Subject: Solar grasshopper toy

Hello,

We make small solar cell strings and want a toy that shows what they do: a solar powered grasshopper that scurries about a smooth table in full sun and stops in the shade. Museum shops would sell it to children of eight and up. We plan 300,000 a year. There must be no battery and nothing to switch on.

It has to use our standard string, which we supply: 26 x 13.6 mm, 0.2 mm thick, rigid and brittle, with a soldered ribbon across one end that reaches 15.6 mm overall. In full sun it gives 1.1 V at 50 mA. Please keep the drive's rating to 0.012 W, so that most of that power is in reserve for poorer light.

The toy ships in our existing tray, 100 mm wide, 75 mm deep and 30 mm high, standing and with nothing folded. The body should be no longer than 50 mm from tail to face, and the whole toy no heavier than 7 g.

It will live on sunny sills at up to 50 °C and will run off tables, so it should survive a 0.8 m fall onto a hard floor. A child will also pull at it: the head and each leg should stay on under a short tug of 25 N. It must pass EN 71 for its age group.

Our benches solder and glue all day, but they have no time for adjusting or matching parts. We are aiming at 0.90 US dollars a toy for parts and assembly, not counting the string. How and where the parts are made is up to you.

Regards,
Product manager, small cells

# The design

**Twelve milliwatts to move an insect**

The string gives 1.1 V x 50 mA = 55 mW, and I may use 12 mW. At the 7 g limit the toy weighs 0.069 N. The question is how to turn so little power into scurrying for 90 cents.

Walking legs on a crank are the obvious answer. A small motor turns at about 7,500 rpm and legs should step about 300 times a minute, so I'd need 25:1, two gear stages, plus pivots for the legs. The price won't carry that. Storing charge and releasing it in hops needs a capacitor and a trigger circuit. The third way is to shake the whole toy with an off-centre weight on the motor shaft and let springy legs turn the shaking into movement. It has one moving assembly, and such motors are sold with weight and leads fitted. The direction is random, which the brief allows.

I choose a coreless motor, 6 mm across and 12 mm long, rated 1.2 V and 10 mA: 12 mW. Its weight is a half cylinder of 2 mm radius and 3.2 mm length, with 0.11 g mm of unbalance. At 1.1 V and 7,500 rpm (785 rad/s) it pulls 0.11e-6 x 785² = 0.068 N. That only equals the weight of a 7 g toy, so the mass has to come in well below the limit. I aim for 5.5 g, or 0.054 N. At 10 mA the string stands near open circuit, at about 1.25 V; the motor then reaches 8,900 rpm and the pull is 0.096 N, nearly twice the toy's weight. The feet unload on every turn.

Starting is safe too. With 22 ohms and 1.1 mN m/A, the stalled motor draws 50 mA, just what the string gives, and makes 0.055 mN m. Running friction takes 0.011 and lifting the weight 0.001.

**A brittle pane on a narrow back**

The string is rigid and comes in one piece, so it can't fold over two wing cases. It lies flat as the insect's back. Gluing it straight to a plastic body would leave nowhere to solder the ribbon, so it gets an FR4 board of 30 x 18 x 1 mm, with room round the ribbon's ends and solder spots underneath. One pour of clear epoxy, 1.3 mm above the board at the crown, seals cells and ribbon against fingers and falls.

The motor could sit behind the panel, but can and shaft add 17 mm and would take the body to about 60 mm, past the 50 mm limit. Across the body, the same 17 mm would make the belly as wide as the panel. It goes lengthwise under the panel with the weight toward the tail. The body is then a trough under 9 mm wide, not counting the leg bosses and the cups for the leads, and tail, panel and head come to 42.7 mm.

Screws would cost parts, mass and time, so the pieces hold one another. The can clicks under four lips into a round-bottomed seat. A 1 mm foam pad, sticky on both faces, lies in the 0.7 mm gap between can and board. It holds the motor down and presses the panel up under a lip on the tail and a tab on the head. The panel floats 0.3 mm above the rim, so its thickness can vary without fitting work. Two 1.2 mm pegs in 1.4 mm holes locate it. They stop 0.2 mm below the cells even when the board is pushed down to the rim.

The head closes the chain. Its forked tongue runs through the chest's front wall and a bulkhead, and square barbs lock 0.45 mm deep behind that. Going in, each 1.2 mm prong bends over 8.45 mm: strain 1.5 x 0.45 x 1.2 / 8.45² = 1.1%, which ABS takes once. Two lugs on the neck take sideways pushes off the tongue.

Body and head are injection moulded in ABS, which stays stiff at 50 °C. At 300,000 a year the tools pay for themselves. To keep them cheap, each opens in one line with a single slide. That shapes the body: the undersides of the motor lips are formed through slots in the belly, and the tail lip through the opening beneath it.

**Legs that spring, feelers that give**

The legs carry (0.054 + 0.096) / 4 = 0.04 N each at the peak. Handling is worse, and I allow 1 N at a foot. On a hind leg that acts about 19 mm from the boss, giving 19 N mm. In ABS at 25 MPa this needs a leg 2 mm thick, which looks like a table's. Stainless spring steel 301 wire of 0.6 mm sees 19 / 0.0212 = 900 MPa, which spring-hard wire bears, and a wire former makes it quickly.

Each leg is one wire: an upright stub, thigh, shin and foot. The stub presses 0.05 mm tight into a boss, and a slot keeps the thigh from turning. Warm ABS relaxes, so the slot also has room for a drop of glue. Front and middle legs are one pattern, which saves a set-up. The longer hind legs tip the toy 6.7 degrees nose down, and the middle pair hangs about 3.4 mm clear. Four feet carry, so fewer bends have to agree than with six down.

No foot may end in plain wire. Even chamfered, a 0.6 mm end would enter the roughly 1 mm slot of the sharp-point gauge, and near a child's eye a steel foot is as much a spike as a steel feeler. So the wire former rolls each end up and back until its tip stands 0.05 mm above the foot. This closed loop is 3 mm across, and its rim sinks only 1.5 - √(1.5² - 0.5²) = 0.09 mm into the slot. It costs a forming step and, over six legs, 0.09 g.

The antennae are one strand of 0.4 mm PA6 line, looped behind the face and curled outward. A steel wire there would be a spike near a child's eye; 10 mm of this line buckles at about 0.1 N. The eyes are bought, self-adhesive and 5.5 mm across, with loose pupils that rattle.

**Putting it together**

The legs are pressed in from below with the feet in a jig, and glued. The string is soldered to the board and the resin poured. The motor's two 26 mm leads are soldered to the panel, which lies ahead of the neck while motor and pad go in. The panel then slides under the tail lip 8 degrees nose up and swings down onto the pegs, and the leads fold into the chest with a turn of slack. The head, with its strand threaded, snaps on; the eyes go on last. Nothing is adjusted. Nothing can be repaired either: the barbs can't be reached, so a dead motor means a dead toy. I accept that at this price.

**Against the brief**

- Drive rating 0.012 W: met, 1.2 V x 10 mA. In full sun it takes 13 mW, when there is plenty.
- Tray 100 x 75 x 30 mm: met, about 86 x 66 x 24 mm over antennae and feet.
- Body up to 50 mm: met, 42.7 mm.
- Mass up to 7 g: met, 5.5 g. The pieces add up to about 5.2 g, and I allow the rest for glue and solder.
- Your string, no battery, no switch, no adjusting on the bench: met. Nothing stores charge, so shade stops it.
- Scurries in full sun: to be tested; the pull exceeds the weight. Weak light hurts twice, since the pull falls with the square of speed.
- 50 °C: to be tested. The string loses about 0.1 V, which still leaves about 0.078 N of pull. Creep in the leg bosses and the foam's adhesive are the open points.
- 25 N on the head: to be tested. Each prong sees 4 MPa of tension and 20 MPa of bending, but the off-centre pull also draws the barbs inward. Unless friction holds them, that is some 0.4 mm of their 0.45 mm catch. A friction coefficient of about 0.2 is enough to hold them, and ABS on ABS should have more; the test has to show it. A lasting pull would creep the ABS at perhaps 19 N.
- 25 N on a leg: to be tested; I estimate 35 N from the press alone when new. As that relaxes on a warm sill, the glue has to be shown to hold 25 N without it. A sideways tug that hard will bend the wire for good.
- Fall of 0.8 m: to be tested.
- EN 71: to be tested. The loops on the feet are too wide for the slot of the sharp-point gauge and sink only 0.09 mm into it.
- 0.90 dollars: not costed. The bought motor unit, the absence of screws, the shared leg pattern and the single-slide tools serve it, but prices for parts, moulding and bench time still have to be added up.

Weak spots I know of: the body keeps some sharp inside corners, its flank may sink at the thick hoop behind the motor, and the head may sink under the chin where the prongs root. A hard pull on one antenna may draw the whole strand out, since only friction and the other antenna's curl resist it. These stay open: the corners need radii, the thick places coring, and the strand a stop on its loop that is wider than the 0.6 mm holes.

design.py (build123d, millimetres) builds the pieces and their assembly, and ends with product, the parts list, where each made piece names the folder of its shop programs. Its other words: bodies: what moves as one, the first standing still; joins: how the copies of a body hold; joints: a tree, each at 0 in the pose drawn; flexible: thin and springy; rattles: tumbles in a closed room; cables: drawn only; order: each copy with the way it comes from, and how far; show: about six seconds of the product at work; in_place: wound, tied or threaded where it sits; limbs: a latch, tab or flap that bends as part of its piece; yearly: how many are made in a year; spec: the ratings, loads, sizes and flows of such a product; turn: leaves its place by turning; drives: what moves each axis.

FILE: design.py
"""Solar grasshopper. Its pieces are drawn with the head toward +x and the panel's underside on z = 0; STANCE sets the toy on its feet."""
import functools
import math

from build123d import *


DRAFT = 1
ON_TOP = (Align.CENTER, Align.CENTER, Align.MIN)

# Solar panel: board, two shingled cells in series, ribbon, poured resin
PANEL_L, PANEL_W, BOARD_T = 30, 18, 1
RESIN_RIM, RESIN_T, RESIN_ROLL = 0.15, 1.3, 3.6  # thickness at the rim and on top, width of the rounded border
CELLS_L, CELLS_W = 26, 13.6
FINGERS, FINGER_PITCH, FINGER_W = 5, 3.1, 0.3
RIBBON_W, RIBBON_FOOT = 0.6, 0.7
CELL_T, FINGER_T, RIBBON_T = 0.2, 0.05, 0.1
RIBBON_GAP = 0.3  # keeps the ribbon's feet off the cell's cut edge
RIBBON_X, RIBBON_Y = (CELLS_L - RIBBON_W) / 2, (CELLS_W + RIBBON_FOOT) / 2 + RIBBON_GAP  # where the ribbon's feet are soldered to the board
LEAD_PAD_D = 2.4
TEST_PAD = 3
# The panel is rated at full power. The motor takes a fifth of that current, so the cells run close to their open-circuit 1.26 V
RATED_VOLTS, RATED_MA, RUNNING_VOLTS = 1.1, 50, 1.25
PANEL_TILT, PANEL_SLIDE = 8, 3  # it slides under the lip nose up, 0.7 clear of the pad's adhesive, and then swings down on it

# Coreless vibration motor 6 x 12, which comes with its weight
MOTOR_D, MOTOR_L = 6, 12
MOTOR_X, MOTOR_Z = -7.8, -3.7  # middle of the can's face
SHAFT_D, SHAFT_OUT = 0.8, 5
NOSE_D, NOSE_L = 2.2, 0.5
CAN_WALL, CAP_L, CAP_PROUD = 0.25, 1.6, 0.8
TUBE_D, BUSH_D, BUSH_L, TUBE_L = 1.9, 1.5, 1, 7.5  # bearing tube inside the magnet
MAGNET_D, MAGNET_GAP = 4.2, 0.5
COIL_D, COIL_WALL, COIL_L, COIL_HUB = 5.2, 0.3, 8.4, 0.6
COMMUTATOR_D, COMMUTATOR_L = 1.2, 1.6
BRUSH_T, BRUSH_W = 0.05, 0.5
BRUSH_SET = 0.04  # each brush is a leaf spring, drawn so far into the commutator that it presses on
SHAFT_PLAY = 0.03
THRUST_PLAY = 0.05  # each way: the shaft's end stops on the end cap, and the hub's collar on the inner bush
LEAD_D, LEAD_Y = 0.5, 1.2
SLACK_X, SLACK_Z, SLACK_R, SLACK_RUN = 12, -2.2, 1.6, 1.6  # each lead is 26 long, and lays one turn of slack in the chest
WEIGHT_R, WEIGHT_L, WEIGHT_HUB_D, WEIGHT_EDGE = 2, 3.2, 2, 0.3  # 0.11 g mm of unbalance: about 0.1 N in full sun, nearly twice the toy's weight

# Legs: an upright stub in the body, then thigh, shin and foot in one plane
WIRE_D, WIRE_BEND_R, WIRE_CHAMFER = 0.6, 1.2, 0.1
HIP_Y, HIP_Z = 4.5, -4.9
STUB_L = 4.5
FOOT_L = 3
TOE_GAP = 0.05  # every foot ends in a closed loop, whose tip stops so far above the foot: a plain end would be a sharp point
SHORT_LEG = (10, 10, 14, 7)  # thigh, shin, the shin's slant, the toe's rise
LONG_LEG = (14, 15.6, 21, 2)
FRONT_HIP, MIDDLE_HIP, REAR_HIP = (10.3, 20), (5.4, 153), (0.2, 161)  # x, and the thigh's angle from straight ahead
LEG_PRESS, LEG_LEAD_IN = 0.05, 0.4  # the stub is pressed into its boss with the feet in a jig
LEG_PLAY = 0.2  # room for a drop of glue round the bend and in the slot
LEG_FLEX = 1  # degrees. A leg bears 1 N at its foot, twenty times its load

# Body. Rows: x, half width, top, upper and lower end of the flank, bottom
ABDOMEN = [
    (-20, 0.3, -0.65, -0.8, -1, -1.15),
    (-19.8, 0.95, -0.25, -0.7, -1.05, -1.5),
    (-19.2, 1.75, 0.35, -0.55, -1.05, -1.9),
    (-18, 2.65, 1.2, -0.3, -1.05, -2.5),
    (-16.5, 3.3, 2.05, -0.05, -1.2, -3.4),
    (-15, 3.7, 2.7, 0.2, -1.6, -4.5),
    (-13, 4, 3.3, 0.3, -2.6, -6.3),
    (-10.5, 4.2, 3.5, 0.3, -3.6, -7.6),
    (-7.5, 4.25, 3.5, 0.3, -3.7, -7.75),
    (-3.5, 4.25, 3.5, 0.3, -3.7, -7.75),
    (1, 4.25, 3.5, 0.3, -3.7, -7.75),
]
NECK_X = 15.5
CHEST = [
    (0.2, 4.45, 2, 0.3, -5, -9.3),
    (5, 4.45, 2, 0.3, -5, -9.3),
    (10.5, 4.4, 2, 0.3, -4.8, -9.05),
    (NECK_X, 4.3, 2, 0.3, -4.5, -8.6),
]
ABDOMEN_LEAN, CHEST_LEAN = 1.5, 5
CHEST_STEP = 1.8  # the slope from the abdomen down to the keel
HOOD_X = -PANEL_L / 2 - 0.1  # the panel's rear stop
LIP_W, LIP_X, LIP_ROOT_Z, LIP_NOSE_Z, LIP_EDGE = 3.8, -13.1, 1.6, 2.55, 0.8
RIM_Z = -0.3  # the pad presses the panel up under lip and tab, clear of the rim, and so takes up its thickness
PEGS = [(-1.3, 3.85), (8.8, -3.85)]  # on the rim; they enter the board under the cells, centre and clock it, and take a push from the side
PEG_D, PEG_PLAY, PEG_TAPER = 1.2, 0.2, 0.2
PEG_CLEAR = 0.2  # under the bare cells when the panel is pressed down on the rim
PEG_TOP = RIM_Z + BOARD_T - PEG_CLEAR
DIMPLE_AT, DIMPLE_SLOPE, DIMPLE_R, DIMPLE_DEPTH = (-17.2, 0, 1.67), 30, 4.5, 0.18  # on the hood
HOLLOW_X, HOLLOW_TIP_W, HOLLOW_TIP_Z, HOLLOW_R = -18.2, 1.8, -0.5, 12  # the room under the hood
RAIL_TIP_Z, RAIL_Z, HOOP_X, HOOP_R = -1.4, -3.2, -10.4, 0.8  # the belly is open behind the hoop
BAY_R = WEIGHT_R + 0.5
VENT_X, VENT_PITCH, VENT_W, VENT_TOP, VENT_DROP, KEEL_W = -8.2, 2.7, 1.2, -3.5, 0.7, 2
GROOVE_W, GROOVE_DEPTH = 1.8, 0.2
NOTCHES, NOTCH_R = [(6.7, -8.9), (10, -8.7), (13.3, -8.4)], 1  # across the keel: x and the height of the bottom
CLIP_W, CLIP_BARB, CLIP_ROOT, CLIP_LEAD = 1.1, 0.3, 0.2, 1  # four lips click over the can with 20 N
SEAT_PLAY, END_PLAY = 0.2, 0.3  # round the can and at its end; the pad holds it down in the seat
SEAT_R, SEAT_END, CAN_TOP = (MOTOR_D + SEAT_PLAY) / 2, MOTOR_X + MOTOR_L + END_PLAY, MOTOR_Z + MOTOR_D / 2
RIB_T, RIB_GAP = 1.2, 4.2  # the motor's front stop, parted for the leads
BOSS_D, BOSS_Z, BOSS_EDGE, BOSS_SKIRT = 2.9, -6.7, 0.25, 20
BOSS_ROOTS = [(0, 0.9, 3.9), (BOSS_Z, 0.6, 2.3)]  # z, and how far the skirt spreads at the y where it ends
CUP_X, CUP_Y, CUP_R, CUP_DEPTH, CUP_WALL = 12.9, 5, 2.45, 3.1, 0.9
LEAD_MOUTH_W, LEAD_WAY_W, LEAD_WAY_Z = 3, 1.6, -1.8  # each cup opens to the chest by a funnel, into which the lead falls
# The neck's spigot is two tapered lugs, 0.1 clear in the head's hollow. Rows: x, inner and outer y at the rim
SPIGOT, SPIGOT_Z = [(NECK_X, 2.3, 3.75), (16.3, 2.35, 3.6), (17, 2.4, 3.3)], -2.8
ROOM_W, ROOM_LEAN, FLOOR_Z, FLOOR_R, FRONT_WALL = 6.4, 6, -7.3, 1.1, 1.2

# Head. Rows as for the body
HEAD = [
    (NECK_X, 5, 3.15, 0.4, -4.2, -8.6),
    (17, 4.75, 3.1, 0.45, -4, -8.35),
    (18.6, 4.3, 2.9, 0.4, -3.7, -7.65),
    (20.2, 3.6, 2.5, 0.2, -3.1, -6.4),
    (21.4, 2.8, 1.85, -0.2, -2.5, -4.9),
    (22.2, 1.8, 0.9, -0.65, -1.85, -3.35),
    (22.55, 0.9, -0.15, -0.9, -1.45, -2.2),
    (22.65, 0.25, -0.85, -1.05, -1.25, -1.45),
]
HEAD_ROOM = [
    (NECK_X - 0.5, 4, 1.95, 0.4, -4.2, -7.55),
    (17, 3.55, 1.9, 0.3, -3.9, -7.2),
    (18.6, 2.8, 1.7, 0.1, -3.4, -6.3),
    (20.2, 2.1, 1.2, -0.1, -2.5, -4.7),
    (21.2, 1.7, 0.5, -0.4, -1.7, -3),
]
CHIN_RIB_H = 0.9  # of the ribs in the chin, on their outer side
HEAD_LEAN, HEAD_FULL, HEAD_EDGE, CHEEK_EDGE = 9, 0.6, 0.3, 0.6
TAB_W, TAB_X, TAB_TIP_Z, TAB_TOP, TAB_RUN, TAB_EDGE = 3.6, 13.2, 3, 3.25, 3, 0.25
# The forked tongue runs through the chest's front wall and a bulkhead, and its square barbs lock 0.45 deep behind that: 5 N on, and it bears a tug of 35 N
TONGUE_X, TONGUE_Z = 5.2, -5.6  # its tip, and the height of its middle
TONGUE_W, TONGUE_H, TONGUE_PLAY = 3.6, 2.4, 0.2  # at the catch; it grows by the draft toward the head
SLIT_W, SLIT_MOUTH_W = 1.2, 1.7
CATCH_X, CATCH_PLAY, BULKHEAD_Z = 7.2, 0.15, -3.4
BARB, BARB_LAND = 0.55, 0.3
SUMP_X, SUMP_Z = 2.6, -7.7
LEAD_IN = 0.3

# Wobble eyes: a white back, a clear flat-topped cup with a brim, and a black ball that is loose inside
EYE_AT, EYE_YAW, EYE_DROOP = (18.9, 3.45, -1.5), 22, 9  # the cheek is flat under the whole of the back
EYE_D, EYE_BACK_T, EYE_FILM = 5.5, 0.25, 0.12
EYE_CUP_D, EYE_H, EYE_CUP_DRAFT, EYE_CUP_EDGE = 4.2, 3, 4, 0.8
PUPIL_D = 1.7
PUPIL_SWING = 50  # degrees each way that the shaking rolls it up the cup's wall

# Antennae: one strand of soft nylon line, curled warm and looped behind the face. Both ends are formed alike, each in one flat, even sweep
ANTENNA_D, ANTENNA_HOLE_Y, ANTENNA_Z, ANTENNA_CHAMFER = 0.4, 1.05, -0.7, 0.05
ANTENNA_HOLE, ANTENNA_LEAD_IN = 0.6, 0.25
ANTENNA_PINCH, LOOP_SPRING = 0.1, 6  # each half of the loop is set so many degrees wider than it sits, so its arm is drawn into the outer side of its hole
ANTENNA_Y = ANTENNA_HOLE_Y + (ANTENNA_HOLE - ANTENNA_D) / 2 + ANTENNA_PINCH
SWAY, SWAY_Y = 4, 4  # degrees each way, and how far out it begins
LOOP_R, LOOP_FLARE, KINK_R = 1.9, 15, 6  # the loop flares behind the face and ends just short of the neck, so it is captive both ways
KINK_X, CURL_X = HEAD_ROOM[-1][0], 22.5
CURL_R, CURL_ANGLE, CURL_TIP = 21, 160, 7  # the sweep and its straight end: 67 long, and 86 across the pair
CURL_SPLAY, CURL_RISE = 8, 13  # degrees by which it splays from the face, and by which its plane rises outward

# Foam pad, squeezed 30% on the can and the stop ribs
PAD_L, PAD_W, PAD_T, PAD_R = 8, 5.6, 1, 0.5
PAD_X = SEAT_END + RIB_T - PAD_L / 2


def tan(angle):
    return math.tan(math.radians(angle))


def resin_height(x):
    """Height of the panel's face on its middle line, near either end."""
    drop = RESIN_T - RESIN_RIM
    radius = (RESIN_ROLL**2 + drop**2) / (2 * drop)
    return BOARD_T + RESIN_T - radius + math.sqrt(radius**2 - (abs(x) - PANEL_L / 2 + RESIN_ROLL) ** 2)


def section(x, half, top, upper, lower, bottom, lean, full):
    """Outline across the insect: a crown, two flanks that lean in toward the belly, and a keel."""
    waist, crown, keel = half - (upper - lower) * tan(lean), full * (top - upper), 0.55 * (lower - bottom)
    edges = []
    for side in (1, -1):
        back = [(0, top), (full * half, top), (half + crown * tan(lean), upper + crown), (half, upper)]
        belly = [(waist, lower), (waist - keel * tan(lean), lower - keel), (0.55 * waist, bottom), (0, bottom)]
        for points in (back, [back[-1], belly[0]], belly):
            edges.append(Edge.make_bezier(*[(x, side * y, z) for y, z in points]))
    return Face(Wire(edges))


def skin(rows, lean, full=0.55):
    sections = [section(*row, lean, full) for row in rows]
    with BuildPart() as shape:
        loft(sections)
    return shape.part


def across(outline, width):
    """A side outline (x, z), drawn out to both sides of the middle."""
    with BuildPart() as shape:
        with BuildSketch(Plane.XZ):
            Polygon(*outline, align=None)
        extrude(amount=width / 2, both=True)
    return shape.part


def slice_of(x0, x1, z0, z1):
    """A slice across the body, x0 to x1 at z0, that opens by the draft toward z1."""
    more = abs(z1 - z0) * tan(DRAFT)
    return across([(x0, z0), (x1, z0), (x1 + more, z1), (x0 - more, z1)][:: 1 if z1 > z0 else -1], PANEL_W)


def trough(x0, x1, radius, z):
    """A round-bottomed channel about an axis at height z, open upward."""
    mouth = radius - z * tan(DRAFT)
    with BuildPart() as shape:
        with BuildSketch(Plane.YZ):
            with BuildLine():
                ThreePointArc((-radius, z), (0, z - radius), (radius, z))
                Polyline((radius, z), (mouth, 0), (-mouth, 0), (-radius, z))
            make_face()
        extrude(amount=PANEL_L, both=True)
        add(slice_of(x0, x1, z - radius - 0.1, 1), mode=Mode.INTERSECT)
    return shape.part


VENTS = [(VENT_X + k * VENT_PITCH, VENT_TOP - k * VENT_DROP) for k in range(3)]
CLIP_Y = MOTOR_D / 2 - CLIP_BARB
CLIP_Z = MOTOR_Z + math.sqrt((MOTOR_D / 2) ** 2 - CLIP_Y**2)
HIPS = [Pos(x, side * HIP_Y, HIP_Z) * Rot(0, 0, side * angle) for x, angle in (FRONT_HIP, MIDDLE_HIP, REAR_HIP) for side in (-1, 1)]


@functools.cache
def body_room():
    """All that is hollowed out of the body from above."""
    with BuildPart() as room:
        with BuildSketch(Plane.YZ) as chest_section:
            with Locations((0, FLOOR_Z / 2)):
                Trapezoid(ROOM_W, -FLOOR_Z, 90 - ROOM_LEAN, rotation=180)
            fillet(chest_section.vertices().group_by(Axis.Y)[0], FLOOR_R)
        extrude(amount=NECK_X)
        add(slice_of(SEAT_END + RIB_T, NECK_X - FRONT_WALL, FLOOR_Z - 1, 1), mode=Mode.INTERSECT)
        # motor seat, and the narrower bay behind it whose shoulder stops the can
        add(trough(MOTOR_X, SEAT_END, SEAT_R, MOTOR_Z + SEAT_PLAY / 2))
        add(trough(HOOP_X - 1, MOTOR_X, BAY_R, MOTOR_Z))
        # the stop ribs end level with the can, under the foam pad
        with Locations((SEAT_END + RIB_T / 2, 0, CAN_TOP / 2)):
            Box(RIB_T, 2 * SEAT_R, -CAN_TOP)
        # a sump cores out the keel and parts the ribs; ahead of them it widens for the head's barbs
        with BuildSketch(Plane.YZ.offset(SUMP_X)) as sump:
            with Locations((0, SUMP_Z / 2)):
                Trapezoid(RIB_GAP - 2 * SUMP_Z * tan(DRAFT), -SUMP_Z, 90 - DRAFT, rotation=180)
            fillet(sump.vertices().group_by(Axis.Y)[0], LEAD_IN)
        extrude(amount=CATCH_X - SUMP_X)
        with BuildSketch(Plane.YZ.offset(SEAT_END + RIB_T)):
            deep = TONGUE_H / 2 + TONGUE_PLAY - TONGUE_Z
            with Locations((0, -deep / 2)):
                Trapezoid(TONGUE_W + 2 * (BARB + TONGUE_PLAY / 2 + deep * tan(DRAFT)), deep, 90 - DRAFT, rotation=180)
        extrude(amount=CATCH_X - SEAT_END - RIB_T)
        # shoulder cups and the leads' way into them
        with Locations((CUP_X, CUP_Y), (CUP_X, -CUP_Y)):
            add(bowl(CUP_R - CUP_WALL, CUP_DEPTH - CUP_WALL))
        add(across([(CUP_X - LEAD_WAY_W / 2, LEAD_WAY_Z), (CUP_X + LEAD_WAY_W / 2, LEAD_WAY_Z), (CUP_X + LEAD_MOUTH_W / 2, 0), (CUP_X - LEAD_MOUTH_W / 2, 0)], 2 * CUP_Y))
        # the bulkhead that the barbs click behind
        add(slice_of(CATCH_X, CATCH_X + FRONT_WALL, BULKHEAD_Z, SUMP_Z - 1), mode=Mode.SUBTRACT)
    return room.part


def bowl(radius, depth):
    with BuildPart() as shape:
        with BuildSketch(Plane.XZ):
            with BuildLine():
                Bezier((radius, 0), (radius - 0.05, -0.65 * depth), (0.7 * radius, -depth), (0.2 * radius, -depth))
                Polyline((0.2 * radius, -depth), (0, -depth), (0, 0), (radius, 0))
            make_face()
        revolve(axis=Axis.Z)
    return shape.part


@functools.cache
def motor_clips():
    """Lips over the two front vents, through which their undersides are moulded."""
    wall = SEAT_R + CLIP_ROOT
    with BuildPart() as clips:
        for x, _ in VENTS[1:]:
            with BuildSketch(Plane.YZ.offset(x)):
                Polygon((CLIP_Y, CLIP_Z), (wall, CLIP_Z - CLIP_LEAD), (wall, CLIP_Z + CLIP_LEAD), (CLIP_Y, CLIP_Z + 0.2), align=None)
                mirror(about=Plane.YZ)
            extrude(amount=CLIP_W / 2, both=True)
    return clips.part


def vent(x, top, clipped):
    """A pair of slots in the belly; under a clip each runs on up to its lip."""
    low, out, wall = -9, PANEL_W / 3, SEAT_R + CLIP_ROOT / 2
    roof = [(wall + 0.05, top), (wall, CLIP_Z - CLIP_LEAD * (wall - CLIP_Y) / (SEAT_R + CLIP_ROOT - CLIP_Y)), (CLIP_Y, CLIP_Z), (KEEL_W / 2 + 0.1, CLIP_Z)] if clipped else [(KEEL_W / 2 + 0.1, top)]
    with BuildPart() as slots:
        with BuildSketch(Plane.YZ):
            Polygon((KEEL_W / 2, low), (out, low), (out, top), *roof, align=None)
            mirror(about=Plane.YZ)
        extrude(amount=-PANEL_L)
        add(slice_of(x - VENT_W / 2, x + VENT_W / 2, CLIP_Z + 1, low - 1), mode=Mode.INTERSECT)
    return slots.part


@functools.cache
def vents():
    return [vent(x, top, clipped=k > 0) for k, (x, top) in enumerate(VENTS)]


@functools.cache
def tail_room():
    """The opening under hood and lip, moulded from below."""
    low, end, half = -9, HOOP_X - 1, BAY_R + 0.1
    with BuildPart() as room:
        with BuildSketch(Plane.XY.offset(low)):
            with BuildLine():
                Polyline((HOOD_X, half + 1), (end, half + 1), (end, -half - 1), (HOOD_X, -half - 1), (HOOD_X, -half))
                RadiusArc((HOOD_X, -half), (HOLLOW_X, -HOLLOW_TIP_W / 2), HOLLOW_R)
                Line((HOLLOW_X, -HOLLOW_TIP_W / 2), (HOLLOW_X, HOLLOW_TIP_W / 2))
                RadiusArc((HOLLOW_X, HOLLOW_TIP_W / 2), (HOOD_X, half), HOLLOW_R)
                Line((HOOD_X, half), (HOOD_X, half + 1))
            make_face()
        extrude(amount=-2 * low)
        # an arch from the front, and a sloping ceiling from the side
        arch = [(half - low * tan(DRAFT) - 0.1, low), (half - 0.1, 0), (LIP_W / 2 + 0.05, LIP_ROOT_Z - 0.3), (LIP_W / 2 + 0.02, BOARD_T + RESIN_T)]
        with BuildSketch(Plane.YZ):
            Polygon(*arch, *[(-y, z) for y, z in arch[::-1]], align=None)
        extrude(amount=-PANEL_L, mode=Mode.INTERSECT)
        ceiling = [(HOLLOW_X - 0.1, HOLLOW_TIP_Z), (HOOD_X, LIP_ROOT_Z), (LIP_X, resin_height(LIP_X)), (LIP_X + 0.1, RIM_Z), (end, RIM_Z), (end, low), (HOLLOW_X - 0.1, low)]
        add(across(ceiling[::-1], PANEL_W), mode=Mode.INTERSECT)
    return room.part


def tongue_growth(x):
    """How much each face of the tongue stands further out at x than at the catch."""
    return (x - CATCH_X) * tan(DRAFT)


@functools.cache
def tongue_way():
    """The holes in front wall and bulkhead, with a lead-in. The pad lifts the head by its tab, so the tongue bears on their roofs."""
    middle = Plane.YZ.shift_origin((0, 0, TONGUE_Z - TONGUE_PLAY / 2))
    with BuildPart() as way:
        for x, flare in ((CATCH_X - 0.1, 0), (NECK_X - LEAD_IN, 0), (NECK_X, LEAD_IN)):
            more = TONGUE_PLAY + 2 * tongue_growth(x) + flare
            with BuildSketch(middle.offset(x)):
                Rectangle(TONGUE_W + more, TONGUE_H + more)
        loft(ruled=True)
    return way.part


def leg_socket():
    """Hole for the stub and slot for the thigh, in the leg's own frame. The hole grips the stub, the slot's roof bears the toy, and its sides keep the leg from turning."""
    hole, roof, mouth = (WIRE_D + LEG_PLAY) / 2, WIRE_D / 2, BOSS_Z - HIP_Z - 0.1
    with BuildPart() as socket:
        grip = (WIRE_D - LEG_PRESS) / 2
        add(turned((0, 0), (hole, 0), (hole, WIRE_BEND_R), (grip, WIRE_BEND_R + LEG_LEAD_IN), (grip, -HIP_Z), (0, -HIP_Z)))
        with BuildSketch(Plane.XZ):
            with BuildLine():
                bend = RadiusArc((roof, WIRE_BEND_R), (WIRE_BEND_R, roof), roof - WIRE_BEND_R)
                Polyline(bend @ 1, (BOSS_D, roof), (BOSS_D, mouth), (-hole - 0.08, mouth), (-hole - 0.02, WIRE_BEND_R), bend @ 0)
            make_face()
        extrude(amount=hole + 0.01, both=True)
    return socket.part


def chest():
    """The deep front of the body, with a slope behind and notches across its keel."""
    x, keel = CHEST[0][0], CHEST[0][5]
    with BuildPart() as shape:
        add(skin(CHEST, CHEST_LEAN))
        add(across([(x - 1, 3), (x - 1, keel - 1), (x + CHEST_STEP + 1.3, keel - 1), (x + 0.3, keel + CHEST_STEP), (x + 0.05, 3)], PANEL_W), mode=Mode.SUBTRACT)
        with BuildSketch(Plane.XZ):
            with Locations(*[(x, z - NOTCH_R) for x, z in NOTCHES]):
                Circle(NOTCH_R)
        extrude(amount=PANEL_W, both=True, mode=Mode.SUBTRACT)
    return shape.part


def boss_pair():
    """Two upright columns for the legs, whose skirts sweep out into the flanks."""
    lean = math.radians(BOSS_SKIRT)
    shoulder = Vector(BOSS_D / 2 * math.cos(lean), HIP_Y + BOSS_D / 2 * math.sin(lean))
    with BuildPart() as shape:
        for z, flare, root in BOSS_ROOTS:
            inset = -z * tan(DRAFT)
            with BuildSketch(Plane.XY.offset(z)):
                with BuildLine():
                    x, y = shoulder.X - inset, shoulder.Y - inset / 2
                    nose = ThreePointArc((-x, y), (0, HIP_Y + BOSS_D / 2 - inset), (x, y))
                    skirt = Bezier((x, y), (x + 0.25, y - 0.25 / math.tan(lean)), (x + flare, root))
                    mirror(Curve() + [skirt, Line(skirt @ 1, (x + flare, 0))], Plane.YZ)
                    mirror(about=Plane.XZ)
                make_face()
        loft(ruled=True)
        fillet(shape.edges().group_by(Axis.Z)[0].filter_by(lambda edge: edge.geom_type != GeomType.LINE and abs(edge.center().Y) > root), BOSS_EDGE)
    return shape.part


def spigot():
    """The lugs that enter the head, and take a push on its cheek off the tongue."""
    lean = (RIM_Z - SPIGOT_Z) * tan(HEAD_LEAN)
    with BuildPart() as lugs:
        for x, inner, outer in SPIGOT:
            with BuildSketch(Plane.YZ.offset(x)):
                Polygon((inner, RIM_Z), (inner, SPIGOT_Z), (outer - lean, SPIGOT_Z), (outer, RIM_Z), align=None)
        loft(ruled=True)
        mirror(about=Plane.XZ)
    return lugs.part


def peg():
    """A pilot for the panel, with a lead-in."""
    return turned((0, RIM_Z), (PEG_D / 2, RIM_Z), (PEG_D / 2, PEG_TOP - PEG_TAPER), (PEG_D / 2 - LEAD_IN, PEG_TOP), (0, PEG_TOP))


@functools.cache
def make_body():
    with BuildPart() as body:
        add(skin(ABDOMEN, ABDOMEN_LEAN))
        # belly scooped out behind the hoop
        tip = ABDOMEN[0][0] - 1
        with BuildSketch(Plane.XZ) as scoop:
            Polygon((tip, RAIL_TIP_Z), (tip, -10), (HOOP_X + 0.25, -10), (HOOP_X, RAIL_Z), align=None)
            fillet(scoop.vertices().sort_by_distance((HOOP_X, RAIL_Z))[0], HOOP_R)
        extrude(amount=PANEL_W, both=True, mode=Mode.SUBTRACT)
        # grooves between the ribs of the abdomen
        belly, groove_r = MOTOR_Z - ABDOMEN[-1][5], (GROOVE_W**2 / 4 + GROOVE_DEPTH**2) / (2 * GROOVE_DEPTH)
        for x, top in VENTS:
            reach = math.degrees(math.acos((MOTOR_Z - top + 0.4) / belly))
            with BuildSketch(Plane.XZ.shift_origin((0, 0, MOTOR_Z)).rotated((-reach, 0, 0))):
                with Locations((x, GROOVE_DEPTH - belly - groove_r)):
                    Circle(groove_r)
            revolve(axis=Axis((0, 0, MOTOR_Z), (1, 0, 0)), revolution_arc=2 * reach, mode=Mode.SUBTRACT)
        add(chest())
        # leg bosses and shoulder cups
        with Locations(*[(x, 0) for x, _ in (FRONT_HIP, MIDDLE_HIP, REAR_HIP)]):
            add(boss_pair())
        with Locations((CUP_X, CUP_Y), (CUP_X, -CUP_Y)):
            add(bowl(CUP_R, CUP_DEPTH))
        # flat rim for the panel; the hood keeps its lip, which has a rounded nose
        with BuildSketch(Plane.XZ):
            with BuildLine():
                nose = TangentArc((LIP_X, LIP_NOSE_Z), (LIP_X - LIP_EDGE, LIP_NOSE_Z + LIP_EDGE), tangent=(0, 1))
                Polyline(nose @ 1, (LIP_X - LIP_EDGE, 5), (NECK_X + 1, 5), (NECK_X + 1, RIM_Z), (LIP_X, RIM_Z), nose @ 0)
            make_face()
        extrude(amount=PANEL_W, both=True, mode=Mode.SUBTRACT)
        with Locations((HOOD_X, 0, RIM_Z)), GridLocations(0, LIP_W + PANEL_W / 2, 1, 2):
            Box(PANEL_L + 1, PANEL_W / 2, 5, align=(Align.MIN, Align.CENTER, Align.MIN), mode=Mode.SUBTRACT)
        with Locations(Pos(DIMPLE_AT) * Rot(0, -DIMPLE_SLOPE, 0) * Pos(0, 0, DIMPLE_R - DIMPLE_DEPTH)):
            Sphere(DIMPLE_R, rotation=(90, 0, 0), mode=Mode.SUBTRACT)
        add(spigot())
        # inside
        add([body_room(), tail_room(), tongue_way()], mode=Mode.SUBTRACT)
        add(motor_clips())
        add(vents(), mode=Mode.SUBTRACT)
        with Locations(*HIPS):
            add(leg_socket(), mode=Mode.SUBTRACT)
        with Locations(*PEGS):
            add(peg())
    return body.part


def eye_seat(side):
    """Plane of a cheek, with y downward and z outward."""
    out = Vector(math.sin(math.radians(EYE_YAW)), side * math.cos(math.radians(EYE_YAW)), -tan(EYE_DROOP))
    return Plane((EYE_AT[0], side * EYE_AT[1], EYE_AT[2]), x_dir=out.cross(Vector(0, 0, 1)), z_dir=out)


@functools.cache
def head_room():
    """The head is a shell, in which each prong of the tongue runs on as a rib down to the chin; the rib is as wide as the barb."""
    half, chin = HEAD[0][1], HEAD[0][5]
    with BuildPart() as ribs:
        for x in (HEAD_ROOM[0][0] - 1, HEAD[-1][0]):
            more = tongue_growth(x)
            inner, outer, top = SLIT_W / 2 - more + tongue_growth(NECK_X), TONGUE_W / 2 + BARB + more, TONGUE_Z + TONGUE_H / 2 + more
            with BuildSketch(Plane.YZ.offset(x)):
                Polygon((inner, top), (inner, chin), (half, chin), (half, top - CHIN_RIB_H), (outer, top - CHIN_RIB_H), (outer, top), align=None)
        loft()
        mirror(about=Plane.XZ)
    with BuildPart() as room:
        add(skin(HEAD_ROOM, HEAD_LEAN, HEAD_FULL))
        add(ribs.part, mode=Mode.SUBTRACT)
    return room.part


def tongue_edge(side):
    """The tongue's top (1) or underside (-1) seen from the side, from the tip to the head."""
    return [(x, TONGUE_Z + side * (TONGUE_H / 2 + tongue_growth(x) - less)) for x, less in ((TONGUE_X, LEAD_IN), (TONGUE_X + LEAD_IN, 0), (NECK_X, 0))]


def tongue():
    """Two prongs whose barbs face apart, so that play to either side can't free them."""
    half, hook = TONGUE_W / 2, CATCH_X - CATCH_PLAY
    flank = [(TONGUE_X, half - TONGUE_PLAY), (hook - BARB_LAND, half + BARB), (hook, half + BARB), (hook, half), (NECK_X, half + tongue_growth(NECK_X))]
    slit = [(NECK_X, SLIT_W / 2), (hook, SLIT_W / 2), (TONGUE_X, SLIT_MOUTH_W / 2)]
    with BuildPart() as fork:
        with BuildSketch(Plane.XY.offset(TONGUE_Z)):
            Polygon(*(flank + slit)[::-1], align=None)
            mirror(about=Plane.XZ)
        extrude(amount=TONGUE_H, both=True)
        add(across(tongue_edge(-1) + tongue_edge(1)[::-1], PANEL_W), mode=Mode.INTERSECT)
    return fork.part


@functools.cache
def antenna_holes():
    """Through the face, each with a funnel on the inside, from where an end of the strand is pushed in."""
    inside = HEAD_ROOM[-1][0]
    with BuildPart() as holes:
        with Locations(*[Pos(inside, side * ANTENNA_HOLE_Y, ANTENNA_Z) * Rot(0, 90, 0) for side in (-1, 1)]):
            Cylinder(ANTENNA_HOLE / 2, HEAD[-1][0] - inside, align=ON_TOP)
            Cone(ANTENNA_HOLE / 2 + ANTENNA_LEAD_IN, ANTENNA_HOLE / 2, 2 * ANTENNA_LEAD_IN, align=ON_TOP)
    return holes.part


@functools.cache
def make_head():
    with BuildPart() as head:
        add(skin(HEAD, HEAD_LEAN, HEAD_FULL))
        # flat cheeks for the eyes, blended into brow and face
        with Locations(eye_seat(-1), eye_seat(1)):
            Cylinder(2 * EYE_D, 2, align=ON_TOP, mode=Mode.SUBTRACT)
        fillet([edge for side in (-1, 1) for edge in head.faces().filter_by(eye_seat(side))[0].edges()], CHEEK_EDGE)
        fillet(head.faces().sort_by(Axis.X)[0].edges(), HEAD_EDGE)
        # tab over the panel
        under = resin_height(TAB_X)
        with BuildPart() as tab:
            add(across([(TAB_X, under), (NECK_X + TAB_RUN, under - 0.1), (NECK_X + TAB_RUN, TAB_TOP - 0.7), (NECK_X + HEAD_EDGE, TAB_TOP), (TAB_X, TAB_TIP_Z)], TAB_W))
            fillet([edge for edge in tab.edges() if edge.center().X < NECK_X + TAB_RUN and edge.center().Z > TAB_TOP - 0.5 and abs(edge.center().X - NECK_X - HEAD_EDGE) > 0.1], TAB_EDGE)
        add(head_room(), mode=Mode.SUBTRACT)
        add(tongue())
        add(antenna_holes(), mode=Mode.SUBTRACT)
    return head.part


def wire_path(start, heading, toward, moves):
    """Centre line of a bent wire, and where and how it ends. Moves: ("FEED", length), ("TURN", angle), ("BEND", angle, radius, and any preset)."""
    at, heading, toward, edges = Vector(start), Vector(heading), Vector(toward), []
    for word, size, *radius in moves:
        if word == "FEED":
            edges.append(Edge.make_line(at, at + heading * size))
        elif word == "TURN":
            toward = toward.rotate(Axis((0, 0, 0), heading), size)
        else:
            spindle = Axis((0, 0, 0), heading.cross(toward))
            edges.append(Edge.make_tangent_arc(at, heading, at + (toward - toward.rotate(spindle, size)) * radius[0]))
            heading, toward = heading.rotate(spindle, size), toward.rotate(spindle, size)
        at = edges[-1] @ 1 if edges else at
    return edges, at, heading, toward


def bent_wire(d, start, heading, toward, moves, end_chamfer):
    path = Wire(wire_path(start, heading, toward, moves)[0])
    with BuildPart() as wire:
        with BuildSketch(Plane(start, z_dir=heading)):
            Circle(d / 2)
        sweep(path=path)
        chamfer([face.edge() for face in wire.faces().filter_by(GeomType.PLANE)], end_chamfer)
    return wire.part


def leg_route(thigh, shin, slant, rise):
    """Start, heading, first bend's side and moves of a leg whose hip is the origin."""
    bends = [90, 90 - slant, 90 - slant + rise]
    hip, knee, ankle = [WIRE_BEND_R * tan(angle / 2) for angle in bends]
    moves = [("FEED", STUB_L - hip), ("BEND", bends[0], WIRE_BEND_R), ("FEED", thigh - hip - knee), ("TURN", 180), ("BEND", bends[1], WIRE_BEND_R),
             ("FEED", shin - knee - ankle), ("TURN", 180), ("BEND", bends[2], WIRE_BEND_R), ("FEED", FOOT_L - ankle)]
    loop = [("BEND", 135, WIRE_BEND_R), ("BEND", 135, WIRE_BEND_R), ("FEED", WIRE_BEND_R - WIRE_D / 2 - TOE_GAP)]
    return (0, 0, STUB_L), (0, 0, -1), (1, 0, 0), moves + loop


def make_short_leg():
    return bent_wire(WIRE_D, *leg_route(*SHORT_LEG), WIRE_CHAMFER)


def make_long_leg():
    return bent_wire(WIRE_D, *leg_route(*LONG_LEG), WIRE_CHAMFER)


def antenna_route():
    """From the left tip in to the face, round the loop, and out to the right tip."""
    curl = [("TURN", CURL_RISE), ("BEND", CURL_SPLAY, KINK_R), ("BEND", CURL_ANGLE, CURL_R), ("FEED", CURL_TIP)]
    _, tip, heading, toward = wire_path((CURL_X, ANTENNA_Y, ANTENNA_Z), (1, 0, 0), (0, 1, 0), curl)
    flare = math.radians(LOOP_FLARE)
    slant = ((LOOP_R + KINK_R) * math.cos(flare) - KINK_R - ANTENNA_Y) / math.sin(flare)
    arm = [("FEED", CURL_X - KINK_X), ("BEND", LOOP_FLARE, KINK_R), ("FEED", slant), ("TURN", 180), ("BEND", 90 + LOOP_FLARE, LOOP_R, -LOOP_SPRING)]
    mirrored = [("TURN", -CURL_RISE), *curl[1:]]
    return tuple(tip), tuple(-heading), tuple(toward), curl[::-1] + arm + arm[::-1] + mirrored


def make_antennae():
    return bent_wire(ANTENNA_D, *antenna_route(), ANTENNA_CHAMFER)


def make_weight():
    """Half a cylinder with a hub, along z; the heavy side is +x."""
    with BuildPart() as weight:
        with BuildSketch() as outline:
            Circle(WEIGHT_R)
            split(bisect_by=Plane.YZ)
            Circle(WEIGHT_HUB_D / 2)
            fillet(outline.vertices().filter_by_position(Axis.X, -0.01, 0.01), WEIGHT_EDGE)
            Circle(SHAFT_D / 2, mode=Mode.SUBTRACT)
        extrude(amount=WEIGHT_L)
    return weight.part


def turned(*outline):
    """A round piece from its half section (radius, z)."""
    with BuildPart() as shape:
        with BuildSketch(Plane.XZ):
            Polygon(*outline, align=None)
        revolve(axis=Axis.Z)
    return shape.part


def sleeve(outside, bore, top, length):
    return turned((bore / 2, top), (bore / 2, top - length), (outside / 2, top - length), (outside / 2, top))


# The motor's parts lie along z, with the can's face on z = 0 and the shaft toward +z
COIL_END = -MAGNET_GAP - COIL_L
COLLAR_END = -TUBE_L - THRUST_PLAY


def make_motor_can():
    with BuildPart() as can:
        add(sleeve(MOTOR_D, BUSH_D, 0, MOTOR_L - CAP_PROUD))
        fillet(can.edges().group_by(Axis.Z)[-1].sort_by(SortBy.LENGTH)[-1], 0.2)
        add(sleeve(MOTOR_D - 2 * CAN_WALL, TUBE_D, -CAN_WALL, MOTOR_L), mode=Mode.SUBTRACT)
        add(sleeve(MAGNET_D, BUSH_D, -TUBE_L, MOTOR_L), mode=Mode.SUBTRACT)
        add(sleeve(NOSE_D, BUSH_D, NOSE_L, NOSE_L))
    return can.part


def make_motor_cap():
    with BuildPart() as cap:
        add(sleeve(MOTOR_D - 2 * CAN_WALL, MAGNET_D, CAP_PROUD + CAP_L - MOTOR_L, CAP_L))
        with Locations((0, 0, -MOTOR_L)):
            Cylinder(MOTOR_D / 2, CAP_PROUD, align=ON_TOP)
    return cap.part


def make_motor_magnet():
    return sleeve(MAGNET_D, TUBE_D, -MAGNET_GAP, TUBE_L - MAGNET_GAP)


def make_motor_bush():
    return sleeve(BUSH_D, SHAFT_D + SHAFT_PLAY, 0, BUSH_L)


def make_motor_shaft():
    with BuildPart() as shaft:
        with Locations((0, 0, SHAFT_OUT)):
            Cylinder(SHAFT_D / 2, SHAFT_OUT + MOTOR_L - CAP_PROUD - THRUST_PLAY, align=(Align.CENTER, Align.CENTER, Align.MAX))
        chamfer(shaft.edges().filter_by(GeomType.CIRCLE), 0.1)
    return shaft.part


def make_motor_coil():
    """Bell winding on its hub, with the commutator and a thrust collar."""
    with BuildPart() as coil:
        add(sleeve(COIL_D, COIL_D - 2 * COIL_WALL, -MAGNET_GAP, COIL_L))
        add(sleeve(COIL_D, SHAFT_D, COIL_END + COIL_HUB, COIL_HUB))
        add(sleeve(COMMUTATOR_D, SHAFT_D, COIL_END, COMMUTATOR_L))
        add(sleeve(COMMUTATOR_D, SHAFT_D, COLLAR_END, COLLAR_END - COIL_END))
    return coil.part


def make_motor_brush():
    with BuildPart() as brush:
        with BuildSketch(Plane.XY.offset(COIL_END - COMMUTATOR_L + 0.3)):
            with Locations((COMMUTATOR_D / 2 - BRUSH_SET, -BRUSH_W)):
                Rectangle(BRUSH_T, MAGNET_D, align=Align.MIN)
            Circle(MAGNET_D / 2, mode=Mode.INTERSECT)
        extrude(amount=BRUSH_W)
    return brush.part


def make_board():
    with BuildPart() as board:
        with BuildSketch():
            Rectangle(PANEL_L, PANEL_W)
            with Locations(*PEGS):
                Circle((PEG_D + PEG_PLAY) / 2, mode=Mode.SUBTRACT)
        extrude(amount=BOARD_T)
    return board.part


@functools.cache
def pillow():
    """Poured resin stands on the board in a low pillow with mitred corners."""
    rim, top = BOARD_T + RESIN_RIM, BOARD_T + RESIN_T
    with BuildPart() as shape:
        for plane, half, mode in ((Plane.XZ, PANEL_L / 2, Mode.ADD), (Plane.YZ, PANEL_W / 2, Mode.INTERSECT)):
            with BuildSketch(plane):
                with BuildLine():
                    Polyline((half, rim), (half, BOARD_T), (-half, BOARD_T), (-half, rim))
                    crown = Line((RESIN_ROLL - half, top), (half - RESIN_ROLL, top))
                    TangentArc(crown @ 1, (half, rim), tangent=(1, 0))
                    TangentArc(crown @ 0, (-half, rim), tangent=(-1, 0))
                make_face()
            extrude(amount=PANEL_L, both=True, mode=mode)
    return shape.part


@functools.cache
def make_conductors():
    """Silver fingers along the cells, and the ribbon across them that steps down to the board at both ends."""
    face, heel = BOARD_T + CELL_T, RIBBON_Y - RIBBON_FOOT / 2
    with BuildPart() as conductors:
        with BuildSketch(Plane.YZ.offset(RIBBON_X)):
            Polygon((0, face), (heel, face), (heel, BOARD_T), (heel + RIBBON_FOOT, BOARD_T), (heel + RIBBON_FOOT, BOARD_T + RIBBON_T),
                    (heel + RIBBON_T, BOARD_T + RIBBON_T), (heel + RIBBON_T, face + RIBBON_T), (0, face + RIBBON_T), align=None)
            mirror(about=Plane.YZ)
        extrude(amount=RIBBON_W / 2, both=True)
        with BuildSketch(Plane.XY.offset(face)):
            with GridLocations(0, FINGER_PITCH, 1, FINGERS):
                Rectangle(CELLS_L, FINGER_W)
        extrude(amount=FINGER_T)
    return conductors.part


@functools.cache
def make_cells():
    # The two cells overlap like shingles, which puts them in series; the step between them is left out
    with BuildPart() as cells:
        with BuildSketch(Plane.XY.offset(BOARD_T)):
            Rectangle(CELLS_L, CELLS_W)
        extrude(amount=CELL_T)
    return cells.part


def make_resin():
    """One pour seals cells, fingers and ribbon to the board."""
    with BuildPart() as resin:
        add(pillow())
        add([make_cells(), make_conductors()], mode=Mode.SUBTRACT)
    return resin.part


def make_foam_pad():
    with BuildPart() as pad:
        with BuildSketch():
            RectangleRounded(PAD_L, PAD_W, PAD_R)
        extrude(amount=PAD_T)
    return pad.part


def make_eye_back():
    with BuildPart() as back:
        Cylinder(EYE_D / 2, EYE_BACK_T, align=ON_TOP)
    return back.part


def blister(inset):
    """The eye's cup as a solid, so much under its outer face: a drafted wall, a rounded edge and a flat top."""
    radius, height = EYE_CUP_D / 2 - inset, EYE_H - EYE_BACK_T - inset
    with BuildPart() as shape:
        with Locations((0, 0, EYE_BACK_T)):
            Cone(radius, radius - height * tan(EYE_CUP_DRAFT), height, align=ON_TOP)
        fillet(shape.edges().sort_by(Axis.Z)[-1], EYE_CUP_EDGE - inset)
    return shape.part


def make_eye_dome():
    """A clear cup of formed film, sealed to the back by its brim."""
    with BuildPart() as dome:
        add(blister(0))
        with Locations((0, 0, EYE_BACK_T)):
            Cylinder(EYE_D / 2, EYE_FILM, align=ON_TOP)
        add(blister(EYE_FILM), mode=Mode.SUBTRACT)
    return dome.part


def make_eye_pupil():
    with BuildPart() as pupil:
        Sphere(PUPIL_D / 2)
    return pupil.part


def pupil_rest(eye):
    """The eye looks a little downward, so its ball lies at the bottom of the cup's wall, out against the flat top."""
    out, height = eye.z_axis.direction, EYE_H - EYE_FILM - PUPIL_D / 2
    wall = EYE_CUP_D / 2 - EYE_FILM - (height - EYE_BACK_T) * tan(EYE_CUP_DRAFT)
    down = out.cross(out.cross(Vector(0, 0, 1))).normalized()
    return Pos(eye.position + out * height + down * (wall - PUPIL_D / 2 / math.cos(math.radians(EYE_CUP_DRAFT))))


def heel(hip, leg):
    """Middle of a leg's ankle bend."""
    return (hip * Pos(wire_path(*leg_route(*leg))[0][5].arc_center)).position


# The long hind legs tip the toy forward; it stands on its front and hind feet, and the middle pair hangs clear
FRONT_HEEL, REAR_HEEL = heel(HIPS[0], SHORT_LEG), heel(HIPS[4], LONG_LEG)
PITCH = math.degrees(math.atan2(FRONT_HEEL.Z - REAR_HEEL.Z, FRONT_HEEL.X - REAR_HEEL.X))
STANCE = Pos(0, 0, WIRE_BEND_R + WIRE_D / 2 - REAR_HEEL.rotate(Axis.Y, PITCH).Z) * Rot(0, PITCH, 0)
MOTOR = STANCE * Pos(MOTOR_X, 0, MOTOR_Z) * Rot(0, -90, 0)
EYES = [STANCE * eye_seat(side).location for side in (-1, 1)]


def spot(x, y, z):
    return list((STANCE * Pos(x, y, z)).position)


def way(x, y, z):
    return list(Vector(x, y, z).normalized().rotate(Axis.Y, PITCH))

if __name__ == "__main__":
    short_leg, long_leg, bush, brush = make_short_leg(), make_long_leg(), make_motor_bush(), make_motor_brush()
    eye_back, eye_dome, eye_pupil = make_eye_back(), make_eye_dome(), make_eye_pupil()
    assembly = Compound(children=[
        STANCE * make_body(),  # Body-1
        STANCE * make_head(),  # Head-1
        *[STANCE * hip * short_leg for hip in HIPS[:4]],  # Short leg
        *[STANCE * hip * long_leg for hip in HIPS[4:]],  # Long leg
        STANCE * make_antennae(),  # Antennae-1
        MOTOR * make_motor_can(),  # Motor can-1
        MOTOR * make_motor_cap(),  # Motor end cap-1
        MOTOR * make_motor_magnet(),  # Motor magnet-1
        *[MOTOR * Pos(0, 0, z) * bush for z in (NOSE_L, BUSH_L - TUBE_L)],  # Motor bush
        *[MOTOR * Rot(0, 0, angle) * brush for angle in (90, 270)],  # Motor brush
        MOTOR * make_motor_shaft(),  # Motor shaft-1
        MOTOR * make_motor_coil(),  # Motor coil-1
        MOTOR * Pos(0, 0, SHAFT_OUT - WEIGHT_L) * Rot(0, 0, 180) * make_weight(),  # Eccentric weight-1
        STANCE * Pos(PAD_X, 0, -PAD_T) * make_foam_pad(),  # Foam pad-1
        STANCE * make_board(),  # Panel board-1
        STANCE * make_cells(),  # Solar cells-1
        STANCE * make_conductors(),  # Cell conductors-1
        STANCE * make_resin(),  # Panel resin-1
        *[eye * eye_back for eye in EYES],  # Eye back
        *[eye * eye_dome for eye in EYES],  # Eye dome
        *[pupil_rest(eye) * eye_pupil for eye in EYES],  # Eye pupil
    ])

GREEN = "#9ad334 plastic"
MOTOR_UNIT = "coreless vibration motor 6 x 12 with eccentric weight, 1.2 V 10 mA, 8500 rpm, leads 26 long"
CELL_UNIT = f"string of two silicon solar cells {CELLS_L} x {CELLS_W} with tabbing ribbon, {RATED_VOLTS} V {RATED_MA} mA at full power"
EYE_UNIT = "self-adhesive wobble eye 5.5"
CAN = ["Motor can-1", "Motor end cap-1", "Motor magnet-1", "Motor bush-1", "Motor bush-2", "Motor brush-1", "Motor brush-2"]
ROTOR = ["Motor shaft-1", "Motor coil-1", "Eccentric weight-1"]
LEGS = [f"Short leg-{n}" for n in (1, 2, 3, 4)] + ["Long leg-1", "Long leg-2"]
LEG_NAMES = [f"{side} {pair} leg" for pair in ("front", "middle", "hind") for side in ("right", "left")]


def lead(side, colour):
    """From the motor's end cap over the bulkhead, once round in the chest, through the funnel into a shoulder cup, and up to its solder spot."""
    back, low, high = SLACK_X - SLACK_RUN, SLACK_Z - SLACK_R, SLACK_Z + SLACK_R
    turn = [(SLACK_X, low, 1, 0), (SLACK_X + SLACK_R, SLACK_Z, 0, 1), (SLACK_X, high, -1, 0), (back, high, -1, 0), (back - SLACK_R, SLACK_Z, 0, -1), (back, low, 1, 0)]
    route = [((MOTOR_X + MOTOR_L, LEAD_Y, MOTOR_Z), (1, 0, 0)), ((CATCH_X + FRONT_WALL / 2, 0.5, BULKHEAD_Z + 0.4), (1, -0.1, 0)),
             *[((x, 0.3 * (k + 1), z), (u, 0.1, w)) for k, (x, z, u, w) in enumerate(turn)],
             ((CUP_X - 0.3, 3, LEAD_WAY_Z + 0.3), (0.3, 0.7, 0.65)), ((CUP_X, CUP_Y, -0.1), (0, 1, 0.55))]
    return {"d": LEAD_D, "finish": colour, "through": [["insect", spot(x, side * y, z), way(u, side * v, w)] for (x, y, z), (u, v, w) in route]}


def sway(name, side):
    """An antenna is springy, and sways about where it begins to curl outward."""
    line = [edge @ (k / 100) for edge in wire_path(*antenna_route())[0] for k in range(100)]
    root = min(line, key=lambda point: abs(point.Y - side * SWAY_Y))
    near, far = sorted((side * SWAY_Y, side * (2 * CURL_R + CURL_TIP)))
    return {"name": name, "of": "Antennae-1", "box": [[0, near, -10], [60, far, 15]], "at": spot(*root), "axis": way(0, 1, 0), "range": [-SWAY, SWAY]}


def flex(name, copy, hip):
    """A leg has no joint: its thigh gives a little where it leaves the boss."""
    root = hip * Pos(BOSS_D, 0, 0)
    return {"name": name, "of": copy, "box": [[BOSS_D, -1, -20], [25, 1, 1]], "at": spot(*root.position), "axis": way(*-root.y_axis.direction), "range": [0, LEG_FLEX]}


def wobble(name, eye):
    return {"name": name, "type": "hinge", "on": "insect", "moves": name, "at": list((eye * Pos(0, 0, EYE_H / 2)).position), "axis": list(eye.z_axis.direction), "slack": True}


def shake(n):
    swing, roll, lift = SWAY * (-1) ** n, PUPIL_SWING * (-1) ** n, LEG_FLEX * (n % 2)
    return {"move": {"motor": 360 * (n + 2), "left antenna": swing, "right antenna": -swing, "left pupil": roll, "right pupil": roll,
                     "right middle leg": lift, "left middle leg": LEG_FLEX - lift}, "seconds": 0.4, "steady": True}


product = {
    "name": "Solar grasshopper",
    "yearly": 300000,
    "pieces": {
        "Body": {"folder": "body", "material": "ABS", "finish": GREEN},
        "Head": {"folder": "head", "material": "ABS", "finish": GREEN},
        "Short leg": {"folder": "short_leg", "material": "stainless spring steel 301", "finish": "stainless steel"},
        "Long leg": {"folder": "long_leg", "material": "stainless spring steel 301", "finish": "stainless steel"},
        # it bends to be threaded, and its tip gives way at 0.1 N
        "Antennae": {"folder": "antennae", "material": "PA6", "finish": "#58bd62 plastic", "flexible": True},
        "Foam pad": {"folder": "foam_pad", "material": "foam", "finish": "white foam"},
        "Panel board": {"folder": "panel_board", "material": "FR4", "finish": "black plastic"},
        "Solar cells": {"bought": CELL_UNIT, "material": "silicon", "finish": "#1d1c2a gloss plastic", "grams": 0.17},
        "Cell conductors": {"bought": CELL_UNIT, "material": "tinned copper", "finish": "#d8d8dc"},
        "Panel resin": {"bought": "water-clear epoxy doming resin", "material": "epoxy", "finish": "#55596f clear", "grams": 0.59},
        "Motor can": {"bought": MOTOR_UNIT, "material": "steel, nickel plated", "finish": "nickel", "grams": 0.5},
        "Motor end cap": {"bought": MOTOR_UNIT, "material": "PA6", "finish": "white plastic", "grams": 0.05},
        "Motor magnet": {"bought": MOTOR_UNIT, "material": "neodymium magnet", "finish": "dark grey", "grams": 0.57},
        "Motor bush": {"bought": MOTOR_UNIT, "material": "sintered bronze", "finish": "bronze", "grams": 0.01},
        "Motor brush": {"bought": MOTOR_UNIT, "material": "silver alloy", "finish": "silver"},
        "Motor shaft": {"bought": MOTOR_UNIT, "material": "stainless steel", "finish": "steel", "grams": 0.06},
        "Motor coil": {"bought": MOTOR_UNIT, "material": "copper", "finish": "copper", "grams": 0.25},
        "Eccentric weight": {"bought": MOTOR_UNIT, "material": "sintered steel, nickel plated", "finish": "nickel", "grams": 0.18},
        "Eye back": {"bought": EYE_UNIT, "material": "PVC", "finish": "white plastic", "grams": 0.01},
        "Eye dome": {"bought": EYE_UNIT, "material": "PET", "finish": "clear", "grams": 0.01},
        "Eye pupil": {"bought": EYE_UNIT, "material": "PS", "finish": "black plastic", "grams": 0.003, "rattles": True},
    },
    "bodies": {"insect": ["Body-1"], "rotor": ROTOR, "right pupil": ["Eye pupil-1"], "left pupil": ["Eye pupil-2"]},
    "joins": [
        *[[leg, "Body-1", how] for leg in LEGS for how in ("press", "glue")],
        # The motor's maker crimps the weight on; the punch's dent is left out
        ["Eccentric weight-1", "Motor shaft-1", "crimp"],
        ["Motor can-1", "Body-1", "snap"],
        ["Foam pad-1", "Body-1", "glue"],
        ["Foam pad-1", "Motor can-1", "glue"],
        ["Panel board-1", "Foam pad-1", "glue"],
        ["Solar cells-1", "Panel board-1", "solder"],
        ["Cell conductors-1", "Panel board-1", "solder"],
        ["Panel resin-1", "Panel board-1", "glue"],
        ["Head-1", "Body-1", "snap"],
        ["Antennae-1", "Head-1", "clamp"],
        ["Eye back-1", "Head-1", "glue"],
        ["Eye back-2", "Head-1", "glue"],
    ],
    "joints": [
        {"name": "motor", "type": "hinge", "on": "insect", "moves": "rotor", "at": spot(MOTOR_X, 0, MOTOR_Z), "axis": way(-1, 0, 0)},
        *map(wobble, ("right pupil", "left pupil"), EYES),
    ],
    # 22 ohms and 1.1 mN m/A: 10 mA and 7500 rpm at 1.1 V, rising to 8900 rpm in full sun
    "drives": [{"joint": "motor", "by": ["Motor can-1", "Motor shaft-1"], "rated": 0.000011, "peak": 0.000055, "speed": 45000}],
    # One rail: the two cells in series. In full sun they give 1.1 V at the start's 50 mA, and 1.25 V at the running 10 mA. Plus: rear cell's back, board, red lead, motor.
    # Minus: motor, blue lead, board, ribbon, front cell's bus bar. There is no switch, driver or sensor: shade stops it.
    "cables": [lead(-1, "red plastic"), lead(1, "blue plastic")],
    # The leads are soldered to the panel on the bench, with no plug. The panel lies ahead of the neck, clear of the trough, while motor and pad go in;
    # that and its way in take 19 of the leads' 26
    "order": [
        {"put": ["Body-1"]},
        {"put": LEGS, "from": way(0, 0, -1), "travel": 12},
        {"group": "panel", "steps": [
            {"put": ["Panel board-1"]},
            {"put": ["Solar cells-1", "Cell conductors-1"], "from": way(0, 0, 1), "travel": 5},
            {"put": ["Panel resin-1"], "in_place": "poured"}]},
        {"put": CAN + ROTOR, "from": way(0, 0, 1), "travel": 14},
        {"put": ["Foam pad-1"], "from": way(0, 0, 1), "travel": 6},
        # nose up under the lip, and then down about the lip's edge onto pegs and pad: it meets the adhesive only in its place
        {"put": ["@panel"], "turn": {"at": spot(LIP_X, 0, resin_height(LIP_X)), "axis": way(0, -1, 0), "angle": PANEL_TILT},
         "path": [[PANEL_SLIDE * v for v in way(1, 0, 0)], [6 * v for v in way(0, 0, 1)]]},
        {"group": "head", "steps": [{"put": ["Head-1"]}, {"put": ["Antennae-1"], "in_place": "threaded"}]},
        {"put": ["@head"], "from": way(1, 0, 0), "travel": 14},
        *[{"put": [f"Eye back-{n}", f"Eye dome-{n}", f"Eye pupil-{n}"], "from": way(*eye_seat(side).z_dir), "travel": 6} for n, side in ((1, -1), (2, 1))],
    ],
    "limbs": [sway("left antenna", 1), sway("right antenna", -1), *map(flex, LEG_NAMES, LEGS, HIPS)],
    "show": [{"move": {"motor": 360}, "seconds": 1.2}, *[shake(n) for n in range(12)]],
    "spec": {"grams": 5.5, "volts": RATED_VOLTS, "watts": 0.012},
}
